We equip and run operating theatres under contract in many hospitals, own the machines and pay for their repairs.
For spine surgery we need a mobile X-ray imaging ring that gives 3D pictures during the operation, with its operating table, a hand-set alignment arm, and carts for screens and a tracking camera.

1. 100 sets a year, at no more than 400,000 dollars a set, tooling included.
2. The ring drives itself at 0.25 m/s, up ramps of 1 in 20, through doorways 1,100 mm wide and 2,100 mm high. It weighs at most 600 kg. If its supply fails, staff can push it clear of the patient.
3. The picture covers 220 mm across, and can be centred 100 mm off the ring's axis without moving the patient. A full turn takes at most 25 s. A radius of 450 mm round the axis stays free. The ring tilts 25° both ways.
4. The table carries 200 kg, rises 150 mm, and tilts 25° head-down and 15° sideways. X-rays must pass it from all sides. It has standard 25 x 10 mm side rails.
5. The arm carries 1 kg at 700 mm from its shoulder and holds against a push of 50 N. It takes our drill guides (shank 8 h6) and corrects the last 5 mm and 5° under power.
6. Our tracking camera (2 kg, 590 mm long, two M6 screws 90 mm apart) stands anywhere from 1.5 to 2.0 m high. Two 27-inch screens have VESA 100 mounts. Neither cart tips at a push of 150 N at 1.5 m.
7. The ring runs on 230 V, 1,500 W, and moves for 20 minutes without mains.
8. One press on either side of the ring stops its motion and radiation.
9. Our technicians change batteries and X-ray tube on site.
10. The maker builds sheet-metal and machined equipment. It can't lay up carbon fibre, or mill parts longer than 1 m.

**Design reasoning**

**What the picture asks of the ring**

The detector is 432 mm square. With the focus 743 mm from the axis and the panel 517 mm beyond it, magnification is 1,260 / 743 = 1.70. The circle seen all round is 2 × 743 × sin 9.7° = 251 mm.

The panel runs inside the bore of 1,210 mm and the source outside the panel. The panel's hood stays within radius 599 mm and the source's window outside 603 mm, so either can pass the other. That gap is narrow and has to be set at assembly.

The source's outer corner sweeps a radius of about 883 mm. A ring centre 1,135 mm above the floor leaves room to tilt: over the whole ±30° the saddle's covers clear the floor by about 17 mm or more.

**Choices at the brief's limits**

| Question | Taken | Alternative, and why it loses |
|---|---|---|
| Centring 100 mm off the axis | Source and panel on separate rotors | One rotor: the panel would need 2 × (100 + 110) × 1.70 = 714 mm of width |
| A doorway of 1,100 mm | Four driven wheels, each steered ±90°; the ring passes sideways | Fixed wheels: the ring's width of 1,816 mm would lead |
| Turning the rotors | Motors in the saddle, driving through idlers | Pinion straight on the rim: its axis falls at radius 725 mm, in the ring's skin at 728 |
| Ring frame | Aluminium plate, ground on both faces | Machined casting: 1,400 mm across, too large for the maker's mills |
| Covers | Vacuum-formed ABS | Injection moulding: large tools for mostly 100 pieces a year, against the price aim |
| Table boards | Solid phenolic laminate | Hollow carbon: better for the beam, but the maker can't lay it up. The boards can do without it; the rails can't, and must be bought |

**Two rotors on one plate**

The frame is 19.5 mm thick. A wire-race bearing is bolted to each face with 18 M8 screws, and the same two dowels centre both bearings. The second dowel stands in a slot, so an error in the distance between dowels can't jam the joint.

Each rotor carries a rim of 272 teeth, module 5, driven by an 18-tooth pinion. The idler between them is split, and four springs press its halves apart with 4 × 28 N/mm × 7 mm × 43 / 60 = 560 N at the teeth. The source's off-centre weight puts at most about 470 N there, so the backlash stays closed at steady speed. At the estimated peak of 420 N m the teeth see 420 / 0.68 = 620 N, and it can open briefly. Slip rings feed both rotors, so no cable winds up.

**Shaping the beam**

Four tungsten-faced jaws set the field. The pair across the fan opens further, so the panel can stand 24° aside. The central ray then passes 127 mm from the axis. A wheel holds five filters and an open place. The thinnest copper filter is 0.3 mm, the maker's thinnest sheet.

**What each axis needs and has**

Masses and off-centre loads are estimates.

| Axis | Needs | Has |
|---|---|---|
| Wheel | 600 kg × 9.81 × (0.05 slope + 0.02 rolling) / 4 × 0.0625 m = 6.4 N m | 20 N m |
| Steering | 600 kg × 9.81 / 4 × 0.6 × 12.5 mm = 11 N m | 25 N m |
| Ring tilt | about 1,000 N m | two reducers of 980 N m |
| Source orbit | about 320 N m static, 420 at peak | 800 N m |
| Panel orbit | about 110 N m | 800 N m |
| Jaw | 0.25 kg, 2.5 N | 30 N |
| Filter wheel | below 0.03 N m | 0.08 N m |
| Table lift | (200 + 130 kg) × 9.81 = 3,240 N | 4,000 N |
| Table pitch | about 990 N m, patient 0.2 m off the column; 990 + 200 kg × 9.81 × 0.2 m × cos 30° = 1,330 N m at 0.4 m | 12 kN × 0.1 m × cos 30° = 1,039 N m, too little at 0.4 m |
| Table roll | about 600 N m | 12 kN × 0.115 m × cos 20° = 1,297 N m |
| Arm joints | (11 kg × 0.41 m + 1 kg × 0.82 m) × 9.81 + 50 N × 0.82 m = 93 N m | 120 N m as drawn, but not to be had at this size |
| Guide trim, slides | 60 N | 100 N |
| Guide trim, turns | 50 N × 0.12 m = 6 N m | 5 N m rated |

The trim's turning stages can't drive against the full push. Their self-locking worms hold it, and the motors correct the guide only when it isn't being pushed.

**An arm set by hand, a camera that floats**

Seven friction brakes hold the arm where the surgeon leaves it. Four small motors in the end module then bring the guide onto its line, and have their supply only while a band on the module is held.

The camera hangs on a boom of 715 mm, carried by a 1,000 N gas spring and held by friction. A parallel link keeps its head level. Steel weights low in both carts resist tipping.

**Materials and making**

| Pieces | Material | Process, and what it asks |
|---|---|---|
| Saddle, leg and cart frames | Steel S235 | Laser-cut or sawn, then welded; flat plates, one bent belt and stock tube |
| Cart weights, 60 to 100 mm thick | Steel S235 | Flame-cut or sawn, then welded to the frames |
| Ring frame | Aluminium 6061 | Plasma-cut, ground, drilled; no pockets |
| Idlers, pinions | Steel C45 | Cut or turned, then hobbed; the orbit's must get hardened flanks |
| Large covers | ABS, 3 or 4 mm | Vacuum-formed; draft, no undercuts |
| Camera pods, docks, saddle lids, hoods of collimator and camera head | PA12 | Sintered from powder; no tools |
| Source foot, boom and its shoulder | Aluminium 6061 | Milled from plate, all under 1 m |
| Six arm knuckles | Aluminium A356 | Investment-cast, as 600 a year repay a tool; only the seats are milled |
| Arm links | Aluminium 6061 | Turned from both ends |
| Tool guide | Aluminium 7075-T6 | Milled, black-anodised |
| Table column sleeves | Stainless 304 | Laser-cut and bent, with nuts pressed in |
| Table boards | Phenolic laminate | Milled or sawn |

X-ray tank, detector, toothed rims, bearings, slip rings, reducers, wheel drives, lifting column, tilting head and castors are bought. So will the table rails be, which are still drawn in solid laminate.

**Power and cables**

One 1,500 W supply charges two 48 V, 15 Ah batteries in the legs, and the X-ray inverter has its own capacitor store. Cables reach the legs through the hollow tilt hubs. The arm's harness runs inside its joints. The stop circuit has two channels, which cut drive torque, drop the brakes and open the inverter's contactor.

**Assembly and repair**

The legs are built complete and bolted to the saddle. The ring is built beside it with its drives, lowered in and held by eight M10 screws. Covers, source and panel follow. Table and carts are built apart.

With a leg cover off, the battery slides out over the skirt. With housing and collimator off, the 24 kg tank slides out forward.

**Check against the brief**

| Need | Verdict |
|---|---|
| 1. Price | Not costed: a priced parts list, tooling included, must show at most 400,000 dollars a set before release. Formed covers, plate instead of a large casting, and sintered small housings serve it |
| 2. Doorway | Met: about 850 mm deep; 1,900 mm high with the source down, 2,020 at worst, or 2,040 once the source sits further out |
| 2. Mass, speed, ramp | 520 kg estimated; 0.30 m/s; ramp to be tested |
| 2. Pushing without supply | A knob on each leg lifts its wheel brakes; force to be tested |
| 3. Picture | On the axis met: 251 mm across. Centred 100 mm off it, 2 × 643 × sin 9.7° = 217 mm on the side toward the source, so missed there by 3 mm. The source must sit 20 mm further out: 2 × 663 × sin 9.6° = 221 mm, with the ring 2,040 mm high at worst |
| 3. Turn, free radius, tilt | 18 s plus ramps, to be tested; 517 mm, met; ±30° with the table clear, but with the table raised in the bore only about 20° front-up while the panel turns, so missed there. At 25° the panel's edge comes up to 605 + 76 × cos 25° + 548 × sin 25° = 906 mm, so the table must lift its rails 60 mm further, from 870 to 930 |
| 4. Load | With the patient's centre 0.2 m off the column, the pitch jack has 1,039 N m for an estimated 990, too close to count on. Standing loose, the table would tip with more than about 140 kg on the head board alone. So four M10 anchors, packed with it, hold its floor plate; with 200 kg there the rear pair takes 60 × 9.81 × 0.535 m / 0.82 m = 384 N. Even then 200 kg there overloads the pitch jack, with 200 × 9.81 × 0.94 m / 0.1 m = 18 kN against 12. For pictures of the lower spine the patient's centre must lie up to 0.4 m off, as the panel meets the column with the picture's middle 150 + 248 = 398 mm away. So the pitch jack must give 20 kN, with tilting head and column chosen to match |
| 4. Table motion | Lift 170 mm met. Roll ±20° met, but inside the ring only with the table raised about 100 mm. Pitch ±30° only with the ring driven clear; about 9° head-down inside it while the panel turns, so missed there. An interlock must keep ring and table from squeezing the patient. The longer lift that the ring's tilt asks for makes it about 12°. At 25° the rails' end would drop 1,175 × (sin 25° − sin 12°) = 252 mm more, which a column this low can't make up. Is 12° head-down enough there? |
| 4. X-rays from all sides | Missed: the boards pass the beam, but the solid rails shade it. They must be hollow carbon, bought in, and the metal clamps ahead of the column must become plastic, screws included; strength and price are to be worked out |
| 4. Side rails | Met: 25 x 10 mm |
| 5. Arm | Reach 817 mm; a shank 8 h6, at most 8.000 mm, enters the guide's bore of 8.01 mm, whose tolerance has yet to be set; correction at least 7 mm or 6°, each alone. 5 mm and 5° at once are met too: tilting the bore 5° sideways shifts it by 62 × sin 5.7° = 6 mm, so the slide needs 6 + 5 = 11 mm and has 12, in a module 86 mm wide. Holding to be tested: no stock joint of 56 mm gives 120 N m, so larger ones must be chosen for 93 N m plus their added weight |
| 6. Camera, screens | Met: 1.35 to 2.25 m; two M6 screws 90 mm apart; VESA 100 |
| 6. Tipping | About 170 N for either cart, to be tested. With 20 mm less steel underneath, the camera cart would tip at 155 N and the display cart at 157, too little to cover errors in the estimates. That steel adds 10.7 kg × 9.81 × 0.22 m / 1.5 m = 15 N and 8.1 kg × 9.81 × 0.25 m / 1.5 m = 13 N |
| 7. Supply | 230 V met. The supply is rated at 1,500 W; its draw from the mains at full load is to be tested. Losses would put it above 1,500 W, so its input is held to 1,500 / 230 = 6.5 A while the batteries cover peaks. Running time met: 1,440 Wh stored against 500 Wh for 20 minutes at full power |
| 8. Stop | A button on each side of the ring stops its drives. It stops radiation at once only if the inverter's contactor lies between capacitor store and tank, which its order must state. Table and arm have separate stops |
| 9. Repair | Met for the ring's batteries and the tank. The table's battery lies behind sleeves. Their seam strips are screwed, as bonded ones would have to be torn off; its change is to be tested |
| 10. Maker's limits | Met: no carbon fibre is laid up, and the rims, 1,370 mm across, are bought toothed, as hobbing them is milling too |

Other weak spots:
- The orbit pinions' flanks see an estimated 670 MPa at the source's peak, against 559 for long life, so they could wear out early. Pinions and idlers must get hardened flanks, and the life test must watch them.
- At 120 N m the arm's hinge dowels press their slots with about 2,600 MPa if the screws' friction carries nothing, so those joint cases and dowels are hardened.
- The display cabinet is 540 mm deep on a width of 400, a difficult draw that needs a forming trial.
- The set is estimated at 950 kg, 131 of them in the camera cart, whose weights alone make about 74. How easily that cart can be pushed is to be tested.

The model that follows doesn't have these changes yet: the source further out, the table's longer lift, stronger pitch jack, hollow rails and plastic clamps, the interlock, the contactor's place in the inverter's order, the hardened orbit gears, and the arm's larger joints. It can't be released before all of them are in it, first the pitch jack, the interlock and the arm's joints.

design.py (build123d, millimetres) builds the pieces and their assembly, and ends with product, the parts list, where each made piece names the folder of its shop programs. Its other words: bodies: what moves as one, the first standing still; joins: how the copies of a body hold; joints: a tree, each at 0 in the pose drawn; loops: pins that close a linkage; couples: gears, screws, belts and cables; rolls: how it runs on the floor; cables: drawn only; order: each copy with the way it comes from, and how far; show: about six seconds of the product at work; along: threaded on before the wire is fixed; slings: cloth or cord fast to two bodies; carries: the load of its use; yearly: how many are made in a year; spec: the ratings, loads, sizes and flows of such a product; drives: what moves each axis; tools: tool points with their payload. Part 1 of 7:

FILE: design.py
"""Mobile cone-beam CT ring with its operating table, alignment arm, display cart and camera cart.

x runs along the bore, from the table to the ring; y from leg to leg; z up.
"""

import functools
import math
from contextlib import contextmanager

from build123d import *


# ---------------------------------------------------------------- sizes of the imaging ring
WALL, LEG_WALL = 3, 4  # formed covers
DRAFT = 1.5
PAST = 10  # a forming tool runs this far past the trim line
SEAM = 0.08  # play under a formed cover's rim, and on its crown
BORE_R, RING_R, RING_HALF = 605, 728, 140
RING_Z, HUB_Z = 1135, 605
PANEL_ANGLE = 24  # from the top, toward +y

# legs
LEG_Y = 672  # inner face
LEG_WIDE, LEG_CROWN_R, LEG_CROWN_AT = 236, 2400, (-100, 100)
HEAD_R = 153
SHIN_X, HEEL_X, TOE_X = -80, 298, -405
INSTEP_Z, TOE_Z = 275, 180
FOOT_WIDE, TOE_WIDE = 214, 170
SKIRT_LOW, SKIRT_TOP = 15, 65
CAP_R, CAP_EDGE, CAP_RING_R = 75, 3, 84
LEG_PLATE_T, DECK_T, DECK_Z, DECK_HALF = 10, 15, 158, 78
GUSSETS_X = (-55, 197)
WHEEL_Y = LEG_Y + LEG_PLATE_T + DECK_HALF
WHEELS_X, WHEEL_R = (-300, 222), 62.5
WHEEL_HOLE = 120
STEER_MODULE, STEER_TEETH, STEER_PINION_TEETH = 2, 62, 18
STEER_CENTRES = STEER_MODULE * (STEER_TEETH + STEER_PINION_TEETH) / 2
STEER_GEAR_Z, STEER_GEAR_T, STEER_PINION_T, STEER_BEARING_H = 133, 8, 12, 15
FORK_Y, FORK_T = 28, 15
STEER_SHAFT_L = DECK_Z + DECK_T - STEER_GEAR_Z + 2
STEER_KEYWAY = (3, 6.4)  # DIN 6885 for a shaft of 10: width, and depth from the axis
REDUCER_RATIO, REDUCER_L, REDUCER_FLANGE, INPUT_DROP = 100, 78, 20, 62

# saddle
SADDLE_Y, SADDLE_LOW, SADDLE_REAR = 662, 34, 268
ARCH_Y, ARCH_Z, ARCH_R = 440, 193, 20
BELT_HALF, BELT_T = 75, 6
CHEEK_Y, CHEEK_T, WEB_T = 642, 10, 10
CRADLE_FRONT_R, CRADLE_REAR_R = 738, 792  # the rim cap passes the rear cradle with 27 to spare, more than a finger

# ring; heights on a rotor count from its face of the ring frame
FRAME_X, FRAME_T, FRAME_R = 5, 19.5, 700  # ground from plate of 20
FRAME_MID = FRAME_X + FRAME_T / 2
SHEET_T, LINER_GAP = 2, 2.5
BAND_HALF, BAND_SPAN, BAND_GAP = 54, 128, 3
BAND_SCREWS, LINER_SCREWS = (8, 70, 118), (-80, 0, 80)  # degrees from the top
STOP_ANGLE, LAMP_ANGLE, DOCK_ANGLE = 92.7, 89, 70
RACE_IN, RACE_MID, RACE_OUT, RACE_H, RACE_STEP = 612, 644.5, 674, 26, 3
FIXED_BOLT_R, ROTOR_BOLT_R, RING_BOLTS = 627, 660, 18
RING_HOLE, RING_COUNTERBORE = 10, 15  # for the M8 on both bolt circles: ISO 273 coarse and DIN 974
ORBIT_MODULE, RIM_TEETH, IDLER_TEETH, PINION_TEETH, RIM_T = 5, 272, 24, 18, 12
RIM_H = RACE_H + RACE_STEP
DRIVE_ANGLE = 286
IDLER_R = ORBIT_MODULE * (RIM_TEETH + IDLER_TEETH) / 2
PINION_R = IDLER_R + ORBIT_MODULE * (IDLER_TEETH + PINION_TEETH) / 2
SLIP_FLANGE, BRUSH_ANGLE, TRACKS, TRACK_PITCH = 3, 275, 12, 4
GUARD_H, GUARD_T, GUARD_SPAN = 45, 3, 51
POST_H = RIM_H + RIM_T + SLIP_FLANGE
CARRIER_T = 12
FRONT_H, REAR_H = RING_HALF + FRAME_X, RING_HALF - FRAME_X - FRAME_T  # to the faces
LIGHT_IN, LIGHT_OUT = 616, 643
DOT_R, DOT_ANGLES = 668, range(-63, 64, 21)

# source
FOOT_SPAN, FOOT_T = 22.5, 48
SOURCE_FRONT, SOURCE_HALF = -520, 200
SOURCE_LOW, SOURCE_SEAM, SOURCE_TOP = 270, 482, 530
TAPE_T = 0.1  # under the window
SOURCE_BACK = -RING_HALF - FOOT_T
BACK_T, SIDE_T, TANK_HALF, SHIM_T = 12, 10, 154, 1
BEAM_X, FOCUS_R = -300, 743
SHELF_Z, SHELF_T = 442, 5
JAW_OPEN, JAW_L, JAW_T, JAW_HALF, STAGE_Y, STAGE_H = 16, 42, 3, 36, 70, 24
JAW_SHUT, JAW_WIDE = 20, 18  # the jaws across the fan open further, to follow a panel that stands up to 24 degrees aside
BEAM_WINDOW, FILTER_HOLE = (14, 22), 36  # half sizes of the shelf's window, and the holes in the filter wheel
FILTER_R, FILTER_Z, FILTER_ANGLE = 48, 431, 225

# panel: t across, n away from the ring's centre, x along the bore
PANEL_N, PANEL_HALF, PANEL_FRONT, PANEL_REAR, ACTIVE = 517, 256, -548, -45, 432
PANEL_T, TRAY_T = 15, 5
HOOD_EDGE_N, HOOD_CROWN = 540, (553, 599)  # crown at the front and at the rear; the source passes over it
SPAR_AT, SPAR_T, HOOK_T = 90, 12, 12
ARM_HALF, ARM_R, WING_TIP = 222, 597, (318, 468)
CAP_X, CAP_STEPS = 85, ((33, 745), (17, 754), (11, 765))  # half angle and radius of each step
CAP_LOW, EDGE_L = RING_R + 1.5, 16
EDGE_LEAD_ANGLE, EDGE_LEAD_X = CAP_STEPS[0][0] + 0.5, 105

# ---------------------------------------------------------------- standard sizes
PITCH = {3: 0.5, 4: 0.7, 5: 0.8, 6: 1, 8: 1.25, 10: 1.5, 12: 1.75, 22: 1.5}
CORE = {3: 2.5, 4: 3.3, 5: 4.2, 6: 5, 8: 6.8, 10: 8.5, 12: 10.2}
CLEAR = {3: 3.4, 4: 4.5, 5: 5.5, 6: 6.6, 8: 9, 10: 11, 12: 13.5}
CAP_HEAD = {3: 5.5, 4: 7, 5: 8.5, 6: 10, 8: 13, 10: 16, 12: 18}
BUTTON_HEAD = {3: 5.7, 4: 7.6, 5: 9.5, 6: 10.5, 8: 14}
KEY = {3: 2.5, 4: 3, 5: 4, 6: 5, 8: 6, 10: 8, 12: 10}
BACKLASH = 0.06  # of the module, on each wheel
PRESS, SLIP = -0.01, 0.01  # reamed holes for a dowel: the one that keeps it, and the one that slides onto it
DOWEL_SLOT = 11  # length of the slot that takes the second of two dowels of 8

STEEL, C45, STAINLESS = "mild steel S235", "steel C45", "stainless steel 304"
ALU, ALU_SHEET, POM = "aluminium 6061-T6", "aluminium 5052-H32", "acetal (POM)"
WHITE, GREY, DARK, BLACK = "#f2f2f2 paint", "#8c8e92 paint", "#2b2c2f paint", "#141414 plastic"
ORANGE, PURPLE, BLUE = "#f7a51e plastic", "#62419a paint", "#1a62bd paint"

UP, DOWN, EAST, WEST, NORTH, SOUTH = (0, 0, 1), (0, 0, -1), (1, 0, 0), (-1, 0, 0), (0, 1, 0), (0, -1, 0)
LOW = (Align.CENTER, Align.CENTER, Align.MIN)

# ---------------------------------------------------------------- helpers for the pieces
PIECES, MAKERS = {}, {}


def title(maker):
    return maker.__name__[5:].replace("_", " ").capitalize()


def made(material, finish, **more):
    """Enters a piece that the shop makes."""
    def enter(maker):
        PIECES[title(maker)] = {"folder": maker.__name__[5:], "material": material, "finish": finish, **more}
        return MAKERS.setdefault(title(maker), functools.cache(maker))
    return enter


def bought(name, grams, finish, material="steel", threads=()):
    """Enters a part that is bought."""
    def enter(maker):
        PIECES[title(maker)] = {"bought": name, "grams": grams, "finish": finish, "material": material, "threads": list(threads)}
        return MAKERS.setdefault(title(maker), functools.cache(maker))
    return enter


def sin(a):
    return math.sin(math.radians(a))


def cos(a):
    return math.cos(math.radians(a))


def tan(a):
    return math.tan(math.radians(a))


def polar(r, a):
    return (r * cos(a), r * sin(a))


def circle_of(r, count, first=0):
    return [polar(r, first + 360 * k / count) for k in range(count)]


def corners(a, b, at=(0, 0)):
    return [(at[0] + i * a, at[1] + j * b) for i in (-1, 1) for j in (-1, 1)]


def both(spots):
    return [(s * x, y) for x, y in spots for s in (-1, 1)]


def turned(spots, a):
    return [(x * cos(a) - y * sin(a), x * sin(a) + y * cos(a)) for x, y in spots]


def level(spots, z):
    return [(x, y, z) for x, y in spots]


def drill(d, depth, mouths, way=DOWN):
    add([Solid.make_cylinder(d / 2, depth, Plane(p, z_dir=way)) for p in mouths], mode=Mode.SUBTRACT)


def through(d, spots, t):
    """Holes through a plate that lies between z = 0 and t."""
    drill(d, t, level(spots, t))


def dowel_slot(d, length, at, centre, low, high):
    """For a dowel that only clocks a piece: a slot that points at the pin or spigot which centres it."""
    with BuildSketch(Plane.XY.offset(low), mode=Mode.PRIVATE) as s:
        with Locations(at):
            SlotOverall(length, d, rotation=math.degrees(math.atan2(at[1] - centre[1], at[0] - centre[0])))
    extrude(s.sketch, high - low, dir=UP, mode=Mode.SUBTRACT)


def hole_and_slot(d, dowels, t):
    """For two dowels, from z = 0 to t: a round hole for the first and a slot for the second."""
    through(d, dowels[:1], t)
    dowel_slot(d, DOWEL_SLOT, dowels[1], dowels[0], 0, t)


def tap(d, depth, mouths, way=DOWN):
    """Blind threads, drilled three pitches deeper."""
    drill(d, depth, mouths, way)
    drill(CORE[d], depth + 3 * PITCH[d], mouths, way)


def sink(d, depth, mouths, way=DOWN):
    """Clearance holes, countersunk for ISO 10642."""
    drill(CLEAR[d], depth, mouths, way)
    add([Solid.make_cone(1.12 * d, d / 2, 0.62 * d, Plane(p, z_dir=way)) for p in mouths], mode=Mode.SUBTRACT)


def threads(d, depth, mouths, way=DOWN, male=False):
    return [{"male": male, "d": d, "pitch": PITCH[d], "from": list(Vector(p)), "to": list(Vector(p) + Vector(way) * depth)} for p in mouths]


def cut_threads(listed):
    for t in listed:
        run = Vector(t["to"]) - Vector(t["from"])
        drill(t["d"], run.length, [t["from"]], run)


def block(x0, x1, y0, y1, z0, z1, r=0, mode=Mode.ADD):
    with BuildSketch(Plane.XY.offset(z0), mode=Mode.PRIVATE) as s:
        with Locations(((x0 + x1) / 2, (y0 + y1) / 2)):
            RectangleRounded(x1 - x0, y1 - y0, r) if r else Rectangle(x1 - x0, y1 - y0)
    extrude(s.sketch, z1 - z0, dir=UP, mode=mode)


def boss(d, length, at=(0, 0, 0), way=UP, mode=Mode.ADD):
    add(Solid.make_cylinder(d / 2, length, Plane(at, z_dir=way)), mode=mode)


def outline(*points, plane=Plane.XY):
    """A closed outline through (x, y) or (x, y, corner radius)."""
    with BuildSketch(plane, mode=Mode.PRIVATE) as s:
        Polygon(*[p[:2] for p in points], align=None)
        for p in points:
            if len(p) == 3:
                fillet(s.vertices().sort_by_distance((*p[:2], 0))[0], p[2])
    face = s.sketch.face()
    return face if face.normal_at().dot(plane.z_dir) > 0 else -face


def sector(r0, r1, middle, half):
    """Part of a ring, half degrees to each side of middle."""
    with BuildSketch(mode=Mode.PRIVATE) as s:
        with BuildLine():
            a = CenterArc((0, 0), r1, middle - half, 2 * half)
            b = CenterArc((0, 0), r0, middle - half, 2 * half)
            Line(a @ 0, b @ 0)
            Line(a @ 1, b @ 1)
        make_face()
    return s.sketch.face()


def inset(face, by):
    """The outline drawn in by so much."""
    if not by:
        return face
    new = Face(face.outer_wire().offset_2d(-by, kind=Kind.INTERSECTION))
    return new if new.normal_at().dot(face.normal_at()) > 0 else -new


def spin(*points):
    """Revolves a profile of (radius, z) about the z axis."""
    revolve(outline(*points, plane=Plane.XZ), Axis.Z)


def top_edges(part):
    return part.faces().filter_by(Plane.XY).sort_by(Axis.Z)[-1].outer_wire().edges()


def dome(face, w, height, edge, draft=DRAFT):
    """The body of a formed cover on this outline: its outside at w = 0, its tool at w = WALL."""
    with BuildPart(mode=Mode.PRIVATE) as p:
        extrude(inset(face, w / cos(draft) - PAST * tan(draft)).moved(Pos(0, 0, -PAST)), height + PAST - w, taper=draft)
        fillet(top_edges(p), edge - w)
    return p.part


def formed(body, x=(-3000, 3000), y=(-3000, 3000), wall=WALL, rim=SEAM):
    """The shell between a body and its tool, trimmed at its rim and at the sides given."""
    add(body(0))
    add(body(wall), mode=Mode.SUBTRACT)
    block(*x, *y, rim, 3000, mode=Mode.INTERSECT)


def teeth(module, count):
    """The outline of a spur gear, 20 degrees, with a tooth on +x."""
    pitch = module * count / 2
    base, root, tip = pitch * cos(20), pitch - 1.25 * module, pitch + module

    def half(r):
        press = math.acos(min(base / r, 1))
        return math.degrees((math.pi / 2 - BACKLASH) / count + tan(20) - math.tan(press) + press) - 20

    start = max(base, root)
    corner = module if base > root else 0  # the hob's tip rounds the root
    radii = [start, tip] if count > 150 else [start + (tip - start) * f for f in (0, 0.08, 0.25, 0.6, 1)]
    edges = []
    for k in range(count):
        a, after = 360 * k / count, 360 * (k + 1) / count
        rise, fall = [polar(r, a - half(r)) for r in radii], [polar(r, a + half(r)) for r in radii[::-1]]
        for flank in (rise, fall):
            edges += [Edge.make_three_point_arc(*flank[i:i + 3]) for i in (0, 2)] if len(flank) > 2 else [Edge.make_line(*flank)]
        edges.append(Edge.make_line(rise[-1], fall[0]))
        floor = []
        for side, turn in ((a + half(start), 1), (after - half(start), -1)):
            bend = [polar(root + up * corner, side + turn * math.degrees(out * corner / root)) for up, out in ((0.5, 0), (0.145, 0.145), (0, 0.38))]
            if corner:
                edges += [Edge.make_line(polar(start, side), bend[0]), Edge.make_three_point_arc(*bend)]
            floor.append(bend[2])
        edges.append(Edge.make_line(*floor))
    face = Face(Wire(edges))
    return face if face.normal_at().Z > 0 else -face


def meshed(turn, toward, count, other):
    """The turn of a gear with other teeth that lies in the direction toward from one with count teeth."""
    return toward + 180 + 180 / other + (toward - turn) * count / other


def bent(points, t, radius, half):
    """Sheet of thickness t and width 2 x half, bent along a centre line in the XY plane."""
    with BuildSketch(Plane.XY.offset(-half), mode=Mode.PRIVATE) as s:
        with BuildLine():
            FilletPolyline(*points, radius=radius + t / 2)
        trace(line_width=t)
    extrude(s.sketch, 2 * half, dir=UP)


def make_screw(standard, d, length):
    """ISO 4762 cap screw, ISO 7380 button head, ISO 10642 countersunk or ISO 4026 set screw."""
    r = BUTTON_HEAD.get(d, 0) / 2
    head = {"ISO4762": [(CAP_HEAD[d] / 2, 0), (CAP_HEAD[d] / 2, 0.9 * d), (0.45 * CAP_HEAD[d], d), (0, d)],
            "ISO7380": [(r, 0), (r, 0.08 * d), (0.79 * r, 0.35 * d), (0.38 * d, 0.55 * d), (0, 0.55 * d)],
            "ISO10642": [(1.12 * d, 0), (0, 0)], "ISO4026": [(0, 0)]}[standard]
    with BuildPart() as p:
        spin((0, -length), (0.4 * d, -length), (d / 2, 0.1 * d - length), (d / 2, -0.62 * d if standard == "ISO10642" else 0), *head)
        with BuildSketch(Plane.XY.offset(head[-1][1])):
            RegularPolygon(KEY[d] / 2 if standard == "ISO4762" else 0.27 * d, 6, major_radius=False)
        extrude(amount=-0.45 * d, mode=Mode.SUBTRACT)
    return p.part


STUD, INSERT_L = {3: 6, 4: 10, 5: 10}, 10


def make_insert(d):
    """A heat-set insert for a hole of d + 1."""
    with BuildPart() as p:
        boss(d + 1, INSERT_L, way=DOWN)
        drill(d, INSERT_L, [(0, 0, 0)])
    return p.part


def make_standoff(d, length):
    with BuildPart() as p:
        with BuildSketch():
            RegularPolygon(0.8 * d, 6, major_radius=False)
        extrude(amount=length)
        boss(d, STUD[d], way=DOWN)
        drill(d, STUD[d] + 2, [(0, 0, length)])
    return p.part


def make_dowel(d, length):
    with BuildPart() as p:
        boss(d, length)
        chamfer(p.edges().filter_by(GeomType.CIRCLE), d / 10)
    return p.part


def make_pull_dowel(d, length):
    """ISO 8735, hardened, with a thread in its outer end to draw it by."""
    with BuildPart() as p:
        add(make_dowel(d, length))
        cut_threads(pull_thread(d))
        drill(CORE[d - 2], d + 4, [(0, 0, 0)], UP)
    return p.part


def pull_thread(d):
    return threads(d - 2, d, [(0, 0, 0)], UP)


KNOB_H = 12


def make_thumb_screw(d, length):
    with BuildPart() as p:
        spin((0, -length), (0.4 * d, -length), (d / 2, 0.1 * d - length), (d / 2, 0), (1.6 * d, 0), (1.6 * d, KNOB_H, 2), (0, KNOB_H))
        drill(0.7 * d, KNOB_H, level(circle_of(1.75 * d, 6), KNOB_H))
    return p.part


def ears(w, h):
    return corners(w / 2 + 7, h / 2 - 12)


ROW_PITCH = 30


def sockets(w, d, rows):
    """Across and above the base: the middle of each socket of an electronic unit, row by row."""
    return [(26 * (k - (w // 30 - 1) / 2), d / 2 + ROW_PITCH * (row - (rows - 1) / 2)) for row in range(rows) for k in range(w // 30)]


def housed(w, h, d, rows=1):
    """An electronic unit in its case: four ears for M5, cooling ribs, and rows of keyed sockets on the +y side."""
    with BuildPart() as p:
        block(-w / 2 - 14, w / 2 + 14, -h / 2, h / 2, 0, 3, 4)
        block(-w / 2, w / 2, -h / 2, h / 2, 3, d - 6, 3)
        with Locations((0, 0, d - 6)), GridLocations(12, 1, int(w // 12), 1):
            Box(3, h - 16, 6, align=LOW)
        with Locations(*[(x, h / 2 + 3, z) for x, z in sockets(w, d, rows)]):
            Box(20, 6, 14)
        through(CLEAR[5], ears(w, h), 3)
    return p.part


def grommet(d, wall):
    r = d / 2
    with BuildPart() as p:
        spin((r - 2.5, 2), (r + 2, 2), (r + 2, 0), (r, 0), (r, -wall), (r + 1, -wall), (r - 0.5, -wall - 2), (r - 2.5, -wall - 2))
    return p.part


EARTH_LEAD = (11.3, 0, 2)


@bought("crimp ring terminal M5, bare, 1.5-2.5 mm2", 0.7, "tin", "copper, tinned")
def make_earth_terminal():
    with BuildPart() as p:
        boss(9.5, 0.8)
        block(0, 7.1, -1.7, 1.7, 0, 0.8)
        boss(4, 4.8, EARTH_LEAD, WEST)
        drill(2.4, 4.8, [EARTH_LEAD], WEST)
        through(5.3, [(0, 0)], 0.8)
    return p.part


FAN_HOLES = [(-25, -25), (25, 25)]


@bought("fan 60 x 25, 24 V 2 W", 65, BLACK, "PBT")
def make_fan():
    with BuildPart() as p:
        block(-30, 30, -30, 30, 0, 25, 4)
        through(56, [(0, 0)], 25)
        boss(26, 22)
        with PolarLocations(20.5, 7):
            Box(17, 2, 18, align=LOW)
        through(CLEAR[4], corners(25, 25), 25)
    return p.part


@bought("fan 120 x 25, 24 V 6 W, 150 m3/h", 160, BLACK, "PBT")
def make_rear_fan():
    with BuildPart() as p:
        block(-60, 60, -60, 60, 0, 25, 5)
        through(115, [(0, 0)], 25)
        boss(40, 22, (0, 0, 3))
        with Locations((0, 0, 4)), PolarLocations(38.5, 7):
            Box(40, 2, 18, align=LOW)
        through(CLEAR[4], REAR_FAN_HOLES, 25)
    return p.part


@bought("Ethernet camera module with cover glass, 24 V 2 W", 30, "#08080a plastic", "PC")
def make_camera():
    with BuildPart() as p:
        block(-12, 12, -22, 22, 0, 12, 4)
        boss(12, 0.6, (0, 0, 12))
    return p.part


# ---------------------------------------------------------------- legs: x as in the room, y up, z outward
def upright_outline(w=0):
    front, rear = (polar(HEAD_R, a) for a in (200, 30))
    with BuildSketch(mode=Mode.PRIVATE) as s:
        with BuildLine():
            head = CenterArc((0, HUB_Z), HEAD_R, 30, 170)
            shin = JernArc(head @ 1, head % 1, (SHIN_X - front[0]) / (1 - cos(20)), -20)
            calf = JernArc(head @ 0, -(head % 0), (HEEL_X - rear[0]) / (1 - cos(30)), -30)
            Polyline(shin @ 1, (SHIN_X, -20), (HEEL_X, -20), calf @ 1)
        make_face()
    face = s.sketch.face()
    return inset(face if face.normal_at().Z > 0 else -face, w)


def foot_outline(w=0):
    slope = (INSTEP_Z - TOE_Z) / (SHIN_X - TOE_X)
    return inset(outline((TOE_X, -20), (SHIN_X + 50, -20), (SHIN_X + 50, INSTEP_Z + 50 * slope), (TOE_X, TOE_Z, 30)), w)


def crown_centre():
    return Vector(*LEG_CROWN_AT, LEG_WIDE - LEG_CROWN_R)


def cap_seat(w=0):
    """The flat on the leg's crown that takes the hub cap."""
    normal = (Vector(0, HUB_Z, LEG_WIDE - 56) - crown_centre()).normalized()
    return Plane(crown_centre() + normal * (LEG_CROWN_R - 1.7 - w), z_dir=normal)


@functools.cache
def leg_body(w):
    with BuildPart(mode=Mode.PRIVATE) as upright:
        extrude(upright_outline(w).moved(Pos(0, 0, -PAST)), 300)
        draft(upright.faces().sort_by(Axis.Z)[1:-1], Plane.XY, 2)
        add(Solid.make_sphere(LEG_CROWN_R - w, Plane(crown_centre(), x_dir=WEST), 55), mode=Mode.INTERSECT)
        fillet([e for e in upright.faces().filter_by(GeomType.SPHERE)[0].edges() if e.center().Y > 0 or e.length < 300], 26 - w)
        split(bisect_by=cap_seat(w), keep=Keep.BOTTOM)
    with BuildPart(mode=Mode.PRIVATE) as foot:
        extrude(foot_outline(w - PAST * tan(2)).moved(Pos(0, 0, -PAST)), 300, taper=2)
        flank = Plane((SHIN_X, 0, FOOT_WIDE), z_dir=(TOE_WIDE - FOOT_WIDE, 0, SHIN_X - TOE_X)).offset(-w)
        split(bisect_by=flank, keep=Keep.BOTTOM)
        fillet([e for e in foot.faces().sort_by(Axis.Z)[-1].edges() if e.center().Y > 30 and e.center().X < SHIN_X], 18 - w)
    with BuildPart(mode=Mode.PRIVATE) as p:
        add([upright.part, foot.part])
        fillet(p.edges().sort_by_distance((SHIN_X, INSTEP_Z, FOOT_WIDE / 2))[0], 5 + w)
    return p.part


def leg_body_far(w):
    return mirror(leg_body(w), Plane.YZ)


# screws through the cover's wall into the leg plate's edge: place on the outline, and outward direction
LEG_COVER_SCREWS = [((-HEAD_R, HUB_Z), 180), ((HEAD_R * cos(45), HUB_Z + HEAD_R * sin(45)), 45), ((TOE_X, 100), 180)]


def leg_cover_screws(hand=1):
    """Seat of each screw on the drafted wall, and its direction, parallel to the leg plate."""
    seats = []
    for (x, y), a in LEG_COVER_SCREWS:
        out, half = Vector(cos(a), sin(a), 0), LEG_PLATE_T / 2
        seat = Vector(x, y, half) - out * half * tan(2)
        seats.append((Vector(hand * seat.X, seat.Y, half), Vector(hand * out.X, out.Y, 0)))
    return seats


RELEASE_ANGLE, ISOLATOR_ANGLE, HEEL_SEAT_H = 10, 16, 100  # up the calf's arc, and out from the leg's inner face


def heel_seat(a, hand):
    """A place on the back of the leg's cover: z out of it, x up along it."""
    x, y = polar(HEAD_R, 30)
    r = (HEEL_X - x) / (1 - cos(30))
    u, v = polar(r - HEEL_SEAT_H * tan(2), a)
    return Plane((hand * (HEEL_X - r + u), HUB_Z + y - r * sin(30) + v, HEEL_SEAT_H), x_dir=(-hand * sin(a), cos(a), 0), z_dir=(hand * cos(a) * cos(2), sin(a) * cos(2), sin(2)))


@bought("push-pull control knob M22, twist to lock, for two Bowden cables, with a signal contact", 120, "#d9b81c plastic", "PA6", threads(22, 14, [(0, 0, 0)], male=True))
def make_release_knob():  # lifts the brakes of a leg's wheels without any supply
    with BuildPart() as p:
        spin((0, -40), (9, -40), (9, -14), (11, -14), (11, 0), (15, 0), (15, 4), (5, 4), (5, 14), (18, 16), (18, 24, 5), (0, 24))
    return p.part


@bought("battery isolator 60 V 40 A, M22, with a key that comes out when it is off", 160, "#c8161d plastic", "PA6", threads(22, 14, [(0, 0, 14)], male=True))
def make_battery_isolator():
    with BuildPart() as p:
        block(-22, 22, -22, 22, -50, 0, 6)
        boss(22, 14)
        block(-9, 9, -2, 2, 14, 32, 1)
    return p.part


def leg_cover(body, hand):
    with BuildPart() as p:
        formed(body, y=(SKIRT_TOP + 1, 3000), wall=LEG_WALL)
        for seat, out in leg_cover_screws(hand):
            drill(CLEAR[4], 6, [seat + out], -out)
        for seat in (heel_seat(a, hand) for a in (RELEASE_ANGLE, ISOLATOR_ANGLE)):
            drill(22.5, 7, [seat.origin + seat.z_dir], -seat.z_dir)
    return p.part


@made("ABS", WHITE)
def make_near_leg_cover():
    return leg_cover(leg_body, 1)


@made("ABS", WHITE)
def make_far_leg_cover():
    return leg_cover(leg_body_far, -1)


def leg_outline(w):
    with BuildSketch(mode=Mode.PRIVATE) as s:
        add([upright_outline(w), foot_outline(w)])
        with Locations((0, SKIRT_TOP + 1)):
            Rectangle(1000, 200, align=(Align.CENTER, Align.MAX), mode=Mode.SUBTRACT)
        with Locations((0, HUB_Z)):
            Circle(76, mode=Mode.SUBTRACT)
    return s.sketch


INNER_COVER_SCREWS = [(-360, 110), (-100, 110), (250, 110), (150, 450)]
REDUCER_BOLTS, HUB_BOLTS = circle_of(114, 8, 22.5), circle_of(55, 8, 22.5)
LEG_DRIVE_AT, LEG_DRIVE = (55, 330), (150, 150, 60, 2)


def about(centre, spots):
    return [(centre[0] + x, centre[1] + y) for x, y in spots]


@made("ABS", WHITE)
def make_inner_leg_cover():
    with BuildPart() as p:
        extrude(leg_outline(0), WALL, dir=UP)
        through(CLEAR[4], INNER_COVER_SCREWS, WALL)
        through(13, about((0, HUB_Z), REDUCER_BOLTS), WALL)  # room for the screws' tips
    return p.part


@made(STEEL, GREY)
def make_leg_plate():
    with BuildPart() as p:
        extrude(leg_outline(7), LEG_PLATE_T, dir=UP)
        for seat, out in leg_cover_screws():  # lugs for the cover
            lug = Plane(seat - out * (LEG_WALL + 0.3), x_dir=UP, z_dir=-out)
            add(Solid.make_box(LEG_PLATE_T, 14, 8, lug.shift_origin(lug.from_local_coords((-LEG_PLATE_T / 2, -7, 0)))))
            tap(4, 10, [lug.origin], -out)
        through(10, about((0, HUB_Z), REDUCER_BOLTS), LEG_PLATE_T)
        through(5, about(LEG_DRIVE_AT, ears(*LEG_DRIVE[:2])), LEG_PLATE_T)
        through(4, INNER_COVER_SCREWS, LEG_PLATE_T)
    return p.part


PINIONS_X = (WHEELS_X[0] + STEER_CENTRES, WHEELS_X[1] - STEER_CENTRES)
STEER_OUTER_BOLTS, STEER_INNER_BOLTS = circle_of(41, 4, 45), circle_of(24, 4, 45)
STEER_MOTOR_BOLTS, BATTERY_X = corners(19, 19), sum(WHEELS_X) / 2
BATTERY_BOLTS = corners(90, 50)
SKIRT_POSTS = corners(180, 58, (BATTERY_X, 0))
BATTERY_LEAD = (-25, 0)


@made(STEEL, GREY)
def make_leg_deck():
    with BuildPart() as p:
        block(WHEELS_X[0] - 58, WHEELS_X[1] + 58, -DECK_HALF, DECK_HALF, 0, DECK_T, 4)
        for wheel, pinion in zip(WHEELS_X, PINIONS_X):
            through(66, [(wheel, 0)], DECK_T)
            through(5, about((wheel, 0), STEER_OUTER_BOLTS), DECK_T)
            through(20, [(pinion, 0)], DECK_T)
            through(CLEAR[5], about((pinion, 0), STEER_MOTOR_BOLTS), DECK_T)
        through(CLEAR[6], about((BATTERY_X, 0), BATTERY_BOLTS), DECK_T)
        through(26, [BATTERY_LEAD], DECK_T)
        through(5, SKIRT_POSTS, DECK_T)
    return p.part


@made(STEEL, GREY)
def make_leg_gusset():
    with BuildPart() as p:
        extrude(outline((0, 12), (12, 0), (145, 0), (145, 25), (25, 230), (0, 230)), DECK_T)
        through(56, [(50, 50)], DECK_T)  # cable way
    return p.part


def skirt_body(w, hand=1):
    """Upside down: y outward from the wheels' line, z downward from the skirt's top."""
    y = LEG_Y - WHEEL_Y
    points = [(TOE_X - 1, y - WALL, 14), (HEEL_X + 1, y - WALL, 14), (HEEL_X - 5, y + 207, 28), (110, y + 228, 900), (SHIN_X + 14, y + LEG_WIDE, 20),
              (SHIN_X - 10, y + FOOT_WIDE, 20), (TOE_X + 5, y + TOE_WIDE + 1, 22)]
    return dome(outline(*[(x, hand * y, r) for x, y, r in points]), w, SKIRT_TOP - SKIRT_LOW, 8, 5)


def skirt_body_far(w):
    return skirt_body(w, -1)


def skirt(body):
    with BuildPart() as p:
        formed(body, rim=0)
        through(WHEEL_HOLE, [(x, 0) for x in WHEELS_X], 60)
        through(CLEAR[5], SKIRT_POSTS, 60)
    return p.part


@made("ABS", BLACK)
def make_near_skirt():
    return skirt(skirt_body)


@made("ABS", BLACK)
def make_far_skirt():
    return skirt(skirt_body_far)


@made("ABS", WHITE)
def make_hub_cap():
    with BuildPart() as p:
        spin((0, 0), (CAP_R, 0), (CAP_R, 8, CAP_EDGE), (0, 8))
    return p.part


@made("acrylic", ORANGE)
def make_hub_ring():
    with BuildPart() as p:
        boss(2 * CAP_RING_R, 5)
        through(2 * CAP_R + 1, [(0, 0)], 5)
    return p.part


# ---------------------------------------------------------------- wheel units
STEER_BEARING = "bolted crossed roller bearing 35 x 95 x 15, sealed, four holes a ring"
STEER_INNER_THREADS = threads(5, STEER_BEARING_H, level(STEER_INNER_BOLTS, 0), UP)
LEAD_SLOT, LEAD_GUARD_T, LEAD_GUARD_SCREWS = (10, 55), 1.5, both([(31, 16)])  # the wheel motor's lead and release cable lie in the gear, over a guard
FORK_BOLTS, HUB_DRIVE_BOLTS = both([(22, FORK_Y + FORK_T / 2)]), circle_of(25, 4, 45)


@bought(STEER_BEARING, 370, "ground steel", "bearing steel")
def make_steering_bearing_outer():
    with BuildPart() as p:
        spin((32.5, 0), (47, 0), (47.5, 0.5), (47.5, 14.5), (47, 15), (32.5, 15), (32.5, 10.5), (35.5, 7.5), (32.5, 4.5))
        through(CLEAR[5], STEER_OUTER_BOLTS, STEER_BEARING_H)
        through(9.5, STEER_OUTER_BOLTS, 5.5)
    return p.part


@bought(STEER_BEARING, 250, "ground steel", "bearing steel", STEER_INNER_THREADS)
def make_steering_bearing_inner():
    with BuildPart() as p:
        spin((17.5, 0), (32, 0), (32, 4.4), (35.1, 7.5), (32, 10.6), (32, 15), (17.5, 15))
        cut_threads(STEER_INNER_THREADS)
    return p.part


@made(C45, "blackened steel")
def make_steering_gear():
    with BuildPart() as p:
        extrude(teeth(STEER_MODULE, STEER_TEETH), STEER_GEAR_T)
        boss(60, 10)  # bears on the inner ring alone
        through(30, [(0, 0)], 10)
        sink(5, 10, level(STEER_INNER_BOLTS, 0), UP)
        sink(8, STEER_GEAR_T, level(FORK_BOLTS, STEER_GEAR_T))
        through(3, LEAD_GUARD_SCREWS, 10)
        block(-LEAD_SLOT[0] / 2, LEAD_SLOT[0] / 2, 0, LEAD_SLOT[1], 0, 10, LEAD_SLOT[0] / 2 - 0.5, Mode.SUBTRACT)
    return p.part


@made(STAINLESS, "stainless steel")
def make_lead_guard():
    with BuildPart() as p:
        block(-36, 36, -11, FORK_Y - 2, 0, LEAD_GUARD_T, 4)
        through(CLEAR[3], LEAD_GUARD_SCREWS, LEAD_GUARD_T)
    return p.part


@made(C45, "blackened steel")
def make_steering_pinion():
    with BuildPart() as p:
        extrude(teeth(STEER_MODULE, STEER_PINION_TEETH), STEER_PINION_T)
        boss(24, 22)
        through(10, [(0, 0)], 22)
        block(0, STEER_KEYWAY[1], -STEER_KEYWAY[0] / 2, STEER_KEYWAY[0] / 2, 0, 22, mode=Mode.SUBTRACT)
        drill(4, 12, [(12, 0, 17)], WEST)  # set screw on the key
    return p.part


@made(STEEL, "zinc steel")
def make_wheel_fork():
    top = STEER_GEAR_Z - WHEEL_R
    with BuildPart() as p:
        extrude(outline((-33, -33, 25), (33, -33, 25), (33, top), (5, top), (5, top - 12, 3), (-5, top - 12, 3), (-5, top), (-33, top)), FORK_T)
        through(CLEAR[6], HUB_DRIVE_BOLTS, FORK_T)
        through(16, [(0, 0)], FORK_T)
        tap(8, 16, [(x, top, FORK_T / 2) for x, _ in FORK_BOLTS], SOUTH)
    return p.part


HUB_DRIVE = "wheel hub drive 125 x 50: brushless servo motor 48 V 200 W, back-drivable planetary gearbox 40:1, spring brake with Bowden hand release, encoder, sealed bearings"
HUB_DRIVE_THREADS = threads(6, 12, level(HUB_DRIVE_BOLTS, FORK_Y))


@bought(HUB_DRIVE, 1900, "aluminium", "aluminium", HUB_DRIVE_THREADS)
def make_wheel_motor():
    with BuildPart() as p:
        spin((0, -17), (42, -17), (42, 17), (34, 17), (34, FORK_Y), (0, FORK_Y))
        cut_threads(HUB_DRIVE_THREADS)
    return p.part


@bought(HUB_DRIVE, 1300, "#3a3a3c plastic", "polyurethane")
def make_wheel():
    with BuildPart() as p:
        spin((0, -22), (48, -22), (50, -25), (WHEEL_R, -25, 5), (WHEEL_R, 25, 5), (34.3, 25), (34.3, 17.3), (42.3, 17.3), (42.3, -17.3), (0, -17.3))
    return p.part


STEER_MOTOR = "worm gear servo motor 48 V 100 W, 50:1, brake, absolute encoder"
STEER_MOTOR_THREADS = threads(5, 12, level(STEER_MOTOR_BOLTS, 0), UP)


@bought(STEER_MOTOR, 1500, "#303236 paint", "aluminium", STEER_MOTOR_THREADS)
def make_steering_motor():
    with BuildPart() as p:
        block(-26, 30, -26, 26, 0, 40, 8)
        boss(42, 70, (29, 0, 22), EAST)
        boss(36, 23, (99, 0, 22), EAST)  # brake and encoder
        block(104, 120, -8, 8, 36, 45)  # socket
        drill(10.2, 30, [(0, 0, 0)], UP)
        drill(30, 10, [(0, 0, 20)], UP)
        cut_threads(STEER_MOTOR_THREADS)
    return p.part


@bought(STEER_MOTOR, 100, "ground steel")
def make_steering_motor_shaft():
    with BuildPart() as p:
        boss(9.97, STEER_SHAFT_L + 22, (0, 0, -STEER_SHAFT_L))
        chamfer(p.edges().sort_by(Axis.Z)[0], 0.8)
        boss(29.6, 9.6, (0, 0, 20.2))
        block(4, 6.2, -1.49, 1.49, 1 - STEER_SHAFT_L, 21 - STEER_SHAFT_L)  # key
    return p.part


BATTERY_THREADS = threads(6, 18, level(BATTERY_BOLTS, 0))


@bought("lithium iron phosphate battery 48 V 15 Ah with protection board, thermistor and fuse", 8000, "#24506e plastic", "ABS", BATTERY_THREADS)
def make_battery():  # with the leg's cover off, it slides out over the skirt
    with BuildPart() as p:
        block(-150, 150, -75, 75, -80, 0, 8)
        boss(20, 10, (BATTERY_LEAD[0] - BATTERY_X, BATTERY_LEAD[1], 0))
        cut_threads(BATTERY_THREADS)
    return p.part


@bought("five-axis servo drive 48 V, 30 A peak, with brake outputs and safe torque off", 1500, "aluminium", "aluminium")
def make_leg_servo_drive():
    return housed(*LEG_DRIVE)


# ---------------------------------------------------------------- tilt drives: z outward from the leg plate
REDUCER = "hollow cycloidal reducer 100:1, 980 N m, with crossed roller bearing, lip seal and absolute output encoder"
TILT_MOTOR_BOLTS = corners(40, 18, (0, -INPUT_DROP))
REDUCER_THREADS = threads(6, 12, level(TILT_MOTOR_BOLTS, REDUCER_L))
HUB_REACH = LEG_Y + LEG_PLATE_T - CHEEK_Y - CHEEK_T
HUB_THREADS = threads(10, 20, level(HUB_BOLTS, -HUB_REACH), UP)


@bought(REDUCER, 11500, "#4a4f57 paint", "cast iron", REDUCER_THREADS)
def make_tilt_reducer_case():
    with BuildPart() as p:
        spin((73.3, 0), (124, 0), (125, 1), (125, REDUCER_FLANGE), (102, REDUCER_FLANGE), (102, REDUCER_L - 3), (99, REDUCER_L), (25.3, REDUCER_L), (25.3, 40), (88, 40), (88, 10), (73.3, 10))
        drill(28.4, 40, [(0, -INPUT_DROP, REDUCER_L)])
        through(CLEAR[10], REDUCER_BOLTS, REDUCER_FLANGE)
        cut_threads(REDUCER_THREADS)
    return p.part


@bought(REDUCER, 7500, "ground steel", "steel", HUB_THREADS)
def make_tilt_reducer_output():
    with BuildPart() as p:
        spin((22, -HUB_REACH), (72, -HUB_REACH), (73, 1 - HUB_REACH), (73, 10.2), (87.8, 10.2), (87.8, 39.8), (25, 39.8), (25, REDUCER_L), (22, REDUCER_L))
        cut_threads(HUB_THREADS)
    return p.part


@bought(REDUCER, 130, "ground steel")
def make_tilt_reducer_input():
    with BuildPart() as p:
        boss(28, REDUCER_L - 41, (0, 0, 40.5))
        drill(16, 26, [(0, 0, REDUCER_L)])
        block(7, 10.3, -2.5, 2.5, REDUCER_L - 26, REDUCER_L, mode=Mode.SUBTRACT)  # keyway
    return p.part


TILT_MOTOR = "servo motor 48 V 400 W with worm pre-stage 30:1, spring brake and encoder"


@bought(TILT_MOTOR, 3600, "#303236 paint", "aluminium")
def make_tilt_motor():
    with BuildPart() as p:
        block(-48, 48, -30, 30, 0, 8, 6)
        block(-32, 32, -38, 32, 8, 66, 8)
        block(-30, 30, -150, -38, 6, 66)
        boss(56, 45, (0, -150, 36), SOUTH)  # brake and encoder
        block(-10, 10, -203, -195, 26, 46)  # socket
        drill(16.4, 40, [(0, 0, 0)], UP)
        drill(48, 14, [(0, 0, 28)], UP)
        through(CLEAR[6], about((0, INPUT_DROP), TILT_MOTOR_BOLTS), 8)
    return p.part


@bought(TILT_MOTOR, 300, "ground steel")
def make_tilt_motor_shaft():
    with BuildPart() as p:
        boss(15.97, 54, (0, 0, -25))
        boss(47.6, 13.6, (0, 0, 28.2))
        block(6, 10, -2.49, 2.49, -24, -4)  # key
    return p.part


# ---------------------------------------------------------------- saddle: x across, y up, z along the bore
FRAME_BOLTS = both([(520, 495), (520, 365), (400, 415), (335, 265)])
FRONT_POSTS, REAR_POSTS = both([(626, 125), (626, 450)]), both([(626, 140), (626, 284)])
BAY_Y, BAY_Z = 532, 178
INVERTER, SUPPLY = (140, 150, 190, 2), (140, 150, 135, 2)  # width, height, depth, rows of sockets
STOP_BOARD, STOP_BOARD_AT = (130, 90), (545, 250)
STOP_BOARD_HOLES = [(i * (STOP_BOARD[0] / 2 - 5), j * (STOP_BOARD[1] / 2 - 5)) for i in (-1, 0, 1) for j in (-1, 1)]
STOP_PLUGS = {"supply": (-42, 33), "far button": (-14, 33), "near button": (14, 33), "far leg": (42, 33),
              "inverter": (-42, -33), "controller": (-15, -33), "orbit drive": (15, -33), "near leg": (42, -33)}
FILTER_AT, FILTER = (545, 120), (80, 56, 45)
INLET_AT, EARTH_AT = (-45, 85), (470, 180)
WEB_HOLE, WEB_HOLES = 44, both([(600, 345)])
FANS_AT = both([(360, -42)])
ROOF_AT, ROOF_SLOPE, ROOF_HALF, ROOF_REACH, ROOF_T, ROOF_R = (500, 396), 10, 95, 135, 1.5, 2
# the roofs shed onto the flat of the arch, over a row of drains; each trough has drains too
DRAIN_D, ARCH_DRAINS, TROUGH_DRAINS = 11, both([(406, x) for x in (-62, -42, -22, 36, 58)]), both([(y, x) for y in (490, 600) for x in (-40, 40)])
# air for the rear bays comes in under the orbit drive, passes supply and inverter, and is blown out at the back
VENT_D, REAR_INLETS = 9, [(y, x) for y in range(-280, 281, 14) for x in (34, 48, 62)]
REAR_FANS_AT, REAR_FAN_HOLES = both([(545, 172)]), corners(52.5, 52.5)
FAN_VENTS = [q for r, count in ((25, 12), (38, 18), (51, 24)) for q in circle_of(r, count)]
SWITCH_PANEL_AT = (0, 262)
ROOF_LINE, ROOF_SCREWS = [(ROOF_T / 2, 25), (ROOF_T / 2, 0), (ROOF_REACH, 0)], both([(35, 15)])


def bay_ears(side, size):
    return about((side * BAY_Y, BAY_Z), ears(*size[:2]))


def roof_screws():
    return both(about(ROOF_AT, turned(ROOF_SCREWS, ROOF_SLOPE)))

@made(STEEL, DARK)
def make_saddle_web():
    low, arch, side = SADDLE_LOW + BELT_T, ARCH_Z + BELT_T, ARCH_Y + BELT_T
    half = [(side, arch, ARCH_R + BELT_T), (side, low + 26), (side + 26, low), (CHEEK_Y - 10, low), (CHEEK_Y, low + 10), (CHEEK_Y, 740), (290, 740), (290, 250, 20)]
    with BuildPart() as p:
        extrude(outline(*half, *[(-q[0], *q[1:]) for q in half[::-1]]), WEB_T)
        through(2 * (CRADLE_FRONT_R - 3), [(0, RING_Z)], WEB_T)
        for s in (-1, 1):  # cable ways at the hubs and between the bays
            block(s * CHEEK_Y - 45, s * CHEEK_Y + 45, HUB_Z - 30, HUB_Z + 30, 0, WEB_T, 12, Mode.SUBTRACT)
        through(WEB_HOLE, WEB_HOLES, WEB_T)
        through(CLEAR[10], FRAME_BOLTS, WEB_T)
        through(5, [*FRONT_POSTS, *REAR_POSTS, EARTH_AT, *roof_screws()], WEB_T)
        through(5, bay_ears(-1, INVERTER) + bay_ears(1, SUPPLY) + bay_ears(-1, COMPUTER) + about(FILTER_AT, ears(*FILTER[:2])), WEB_T)
        through(3, about(STOP_BOARD_AT, STOP_BOARD_HOLES), WEB_T)
    return p.part


@bought("rubber grommet for a 44 hole in a wall of 10", 10, BLACK, "rubber")
def make_web_grommet():
    return grommet(WEB_HOLE, WEB_T)


@made(STEEL, DARK)
def make_saddle_cheek():
    with BuildPart() as p:
        with BuildSketch():
            with Locations((0, HUB_Z)):
                Circle(HEAD_R)
            with Locations((0, SADDLE_LOW + BELT_T)):
                Rectangle(2 * HEAD_R, HUB_Z - SADDLE_LOW - BELT_T, align=(Align.CENTER, Align.MIN))
            Rectangle(2 * BELT_HALF - 2, 2000, mode=Mode.INTERSECT)
        extrude(amount=CHEEK_T)
        through(50, [(0, HUB_Z)], CHEEK_T)
        through(CLEAR[10], about((0, HUB_Z), HUB_BOLTS), CHEEK_T)
    return p.part


BELT_LINE = [(s * y, z + BELT_T / 2) for s in (-1, 1) for y, z in [(SADDLE_Y - 2, SADDLE_LOW), (ARCH_Y + BELT_T / 2, SADDLE_LOW), (ARCH_Y + BELT_T / 2, ARCH_Z)][::-s]]


@made(STEEL, DARK)
def make_saddle_belt():
    with BuildPart() as p:
        bent(BELT_LINE, BELT_T, ARCH_R, BELT_HALF - 0.5)
        drill(22.5, BELT_T, [(ARCH_Y, INLET_AT[1], INLET_AT[0])], EAST)
        for y, x in FANS_AT:
            drill(4, BELT_T, [(y + a, ARCH_Z, x + b) for a, b in FAN_HOLES], NORTH)
            drill(7, BELT_T, [(y + a, ARCH_Z, x + b) for a, b in circle_of(23, 12, 30) + circle_of(13, 6)], NORTH)  # vents
        drill(VENT_D, BELT_T, [(y, ARCH_Z, x) for y, x in REAR_INLETS], NORTH)
        drill(DRAIN_D, BELT_T, [(y, ARCH_Z, x) for y, x in ARCH_DRAINS] + [(y, SADDLE_LOW, x) for y, x in TROUGH_DRAINS], NORTH)
    return p.part


def saddle_outline(cradle, low, horn):
    half = [(ARCH_Y, ARCH_Z, ARCH_R), (ARCH_Y, low, ARCH_R + BELT_T), (SADDLE_Y, low, 16), (SADDLE_Y, horn)]
    with BuildSketch(mode=Mode.PRIVATE) as s:
        add(outline(*half, *[(-q[0], *q[1:]) for q in half[::-1]]))
        with Locations((0, RING_Z)):
            Circle(cradle, mode=Mode.SUBTRACT)
        fillet(s.vertices().group_by(Axis.Y)[-1], 12)
    return s.sketch.face()


def saddle_body(w, face, side_view):
    """A saddle cover: its outline drawn out along z, and closed by the side view (z, y)."""
    with BuildPart(mode=Mode.PRIVATE) as p:
        extrude(inset(face, w - PAST * tan(1.2)).moved(Pos(0, 0, -PAST)), 230, taper=1.2)
        extrude(inset(side_view, w), SADDLE_Y + 50, both=True, mode=Mode.INTERSECT)
        across = [f for f in p.faces() if abs(f.normal_at().X) < 1e-6 and f.normal_at().Z > 0.1]
        fillet([e for f in across for e in f.edges() if sum(any(e.is_same(k) for k in g.edges()) for g in across) == 1], 8 - w)
    return p.part


@functools.cache
def front_saddle_body(w):
    face = HEAD_R - BELT_HALF
    side_view = outline((face, -50), (face, HUB_Z + HEAD_R, HEAD_R), (-100, HUB_Z + HEAD_R), (-100, -50), plane=Plane.ZY)
    return saddle_body(w, saddle_outline(CRADLE_FRONT_R, SADDLE_LOW, 735), side_view)


@functools.cache
def rear_saddle_body(w):
    face = SADDLE_REAR - BELT_HALF
    side_view = outline((-100, SADDLE_LOW - 24), (face, SADDLE_LOW + 46, 24), (face, 400, 400), (30, 760), (-100, 760), plane=Plane.ZY)  # the heel clears the floor at full tilt
    return saddle_body(w, saddle_outline(CRADLE_REAR_R, -40, 650), side_view)


@made("ABS", DARK)
def make_front_saddle_cover():
    with BuildPart() as p:
        formed(front_saddle_body)
        through(CLEAR[5], FRONT_POSTS, 300)
    return p.part


@made("ABS", DARK)
def make_rear_saddle_cover():
    with BuildPart() as p:
        formed(rear_saddle_body)
        through(CLEAR[5], REAR_POSTS, 300)
        for centre in REAR_FANS_AT:
            through(CLEAR[4], about(centre, REAR_FAN_HOLES), 300)
            through(VENT_D, about(centre, FAN_VENTS), 300)
        through(12.5, [SWITCH_PANEL_AT], 300)
    return p.part


@made("PA12", DARK)
def make_far_saddle_lid():  # closes the slot between rim and cheek and sheds liquid outward; bedded in sealant
    low = HUB_Z + HEAD_R - 16
    with BuildPart() as p:
        extrude(outline((600, low), (SADDLE_Y, low), (SADDLE_Y, low + 22, 5), (600, low + 42)), BELT_HALF, both=True)
        boss(2 * RING_R + 0.2, 2 * BELT_HALF, (0, RING_Z, -BELT_HALF), mode=Mode.SUBTRACT)
        for start, way in ((FRAME_MID - BAND_HALF, DOWN), (FRAME_MID + BAND_HALF, UP)):  # room for the turning covers
            boss(2 * RING_R + 5, BELT_HALF, (0, RING_Z, start), way, Mode.SUBTRACT)
        boss(2 * HEAD_R + 0.2, CHEEK_T + 1, (CHEEK_Y - 0.5, HUB_Z, 0), EAST, Mode.SUBTRACT)
        block(0, 622, 0, RING_Z, -BELT_HALF, BELT_HALF, mode=Mode.SUBTRACT)
    return p.part


@made("PA12", DARK)
def make_near_saddle_lid():
    with BuildPart() as p:
        add(mirror(make_far_saddle_lid(), Plane.YZ, mode=Mode.PRIVATE))
    return p.part


@made(ALU_SHEET, "aluminium")
def make_drip_roof():  # leads what gets past the cradle away from the electrics
    with BuildPart() as p:
        bent(ROOF_LINE, ROOF_T, ROOF_R, ROOF_HALF)
        drill(CLEAR[5], ROOF_T, [(0, y, z) for z, y in ROOF_SCREWS], EAST)
    return p.part


COMPUTER, CONTROLLER, ORBIT_DRIVE = (120, 150, 70, 2), (190, 90, 70, 2), (190, 90, 70)
CONTROLLER_Z, ORBIT_DRIVE_Z, SIDE_SOCKETS = 325, 275, [(17, 38), (-5, 18)]


@bought("X-ray inverter with anode starter, filament supply and capacitor store, 48 V in, 120 kV tank drive, and a main contactor that a wired 24 V enable holds", 9000, "aluminium", "aluminium")
def make_inverter():
    return housed(*INVERTER)


@bought("medical power supply and battery charger 230 V to 48 V 1500 W, input held to 6.5 A, with battery-backed 24 V 20 A and a fuse for each output", 4500, "zinc steel")
def make_power_supply():
    return housed(*SUPPLY)


@bought("fanless computer 24 V 60 W with wireless LAN", 2000, "#303236 paint", "aluminium")
def make_computer():
    return housed(*COMPUTER)


@bought("mains filter 230 V 10 A with breaker and earth stud", 400, "zinc steel")
def make_mains_filter():
    return housed(*FILTER)


@bought("motion and safety controller 24 V 15 W, two channels, with relay monitoring and reset", 900, "#d8b400 paint", "aluminium")
def make_controller():
    with BuildPart() as p:
        add(housed(*CONTROLLER))
        with Locations(*[(-CONTROLLER[0] / 2 - 3, y, z) for y, z in SIDE_SOCKETS]):  # for the switch panel and the guards
            Box(6, 20, 14)
    return p.part


@bought("switch panel with an on/off key switch, a reset button and a socket for a corded exposure switch, surface mounted", 250, BLACK, "ABS")
def make_switch_panel():
    with BuildPart() as p:
        block(-70, 70, -25, 25, 0, 12, 6)
        for x, d, high in ((-45, 26, 4), (0, 24, 3), (45, 22, 6)):
            boss(d, high, (x, 0, 12))
        block(-46, -44, -9, 9, 16, 32)  # key
        drill(14, 10, [(45, 0, 18)])
    return p.part


@bought("two-axis servo drive 48 V, 30 A peak, with brake outputs and safe torque off", 1200, "aluminium", "aluminium")
def make_orbit_servo_drive():
    return housed(*ORBIT_DRIVE)


@bought("locking mains inlet 230 V 16 A, M22", 40, "nickel", "brass", threads(22, 14, [(0, 0, 0)], male=True))
def make_mains_inlet():
    with BuildPart() as p:
        spin((0, -28), (9, -28), (9, -14), (11, -14), (11, 0), (17, 0), (17, 4), (10, 4), (10, -6), (0, -6))
    return p.part


@bought("sealing boot for the back of an M22 inlet, cable 7", 12, BLACK, "rubber EPDM")
def make_inlet_boot():  # stretched 6 % over the inlet's nut
    with BuildPart() as p:
        spin((13.65, 0), (17, 0), (17, 8), (12, 24), (6, 27), (6, 33), (3.5, 33), (3.5, 25), (10, 22.5), (13.65, 7))
    return p.part


@bought("panel nut M22 x 1.5", 5, "grey plastic", "PA6", threads(22, 5, [(0, 0, 5)]))
def make_panel_nut():
    with BuildPart() as p:
        boss(29, 5)
        through(22, [(0, 0)], 5)
    return p.part


@made("FR4", "green")
def make_stop_board():  # the two force-guided relays of the stop circuit
    with BuildPart() as p:
        Box(*STOP_BOARD, 1.6, align=LOW)
        through(3.2, STOP_BOARD_HOLES, 1.6)
    return p.part


# ---------------------------------------------------------------- ring: x across, y up, z along the bore
FIXED_BOLTS, ROTOR_BOLTS = circle_of(FIXED_BOLT_R, RING_BOLTS, 5), circle_of(ROTOR_BOLT_R, RING_BOLTS)
BRUSH_BOLTS = [polar(FIXED_BOLT_R, BRUSH_ANGLE + a) for a in (-4, 4)]
IDLER_AT, PINION_AT = polar(IDLER_R, DRIVE_ANGLE), polar(PINION_R, DRIVE_ANGLE)
ORBIT_MOTOR_BOLTS = corners(30, 30)
HEAD_BOLTS = both([polar(695, 285), polar(695, 275), polar(640, 285)])  # source foot and panel hook
ROTOR_DOWEL_ANGLE, FOOT_DOWEL_DEPTH = 10, 14
FIXED_DOWELS, ROTOR_DOWELS, HEAD_DOWELS = circle_of(FIXED_BOLT_R, 2), circle_of(ROTOR_BOLT_R, 2, ROTOR_DOWEL_ANGLE), both([polar(700, 280)])
HEAD_CABLE, FEED_ANGLES, CROSSING = (0, -690), (260, 250, 240), (150, -835)
HEAD_WAY, FRAME_EARTHS = 26, both([(45, -745)])
PILOT_D, SPIGOT_D, POST_SPIGOT = 50, 20, 12
FOOT_CAMERAS = [270 + s * 20.4 for s in (-1, 1)]
CAMERA_LEADS = [polar(656, a) for a in FOOT_CAMERAS]
COVER_SCREWS = circle_of(630, 9, 10)
GUARD_POSTS = both([polar(770, 270 + a) for a in (6, 25, 42)])
READ_HEAD_AT, READ_HEAD_BOLTS = (0, -RACE_OUT - 11), [(-15, -4), (15, -4)]


def radial(r, from_top, z=0):
    return Vector(r * sin(from_top), r * cos(from_top), z)


def band_angles():
    return [s * a for a in BAND_SCREWS for s in (-1, 1)]


def liner_angles():
    return [a + turn for a in LINER_SCREWS for turn in (0, 180)]
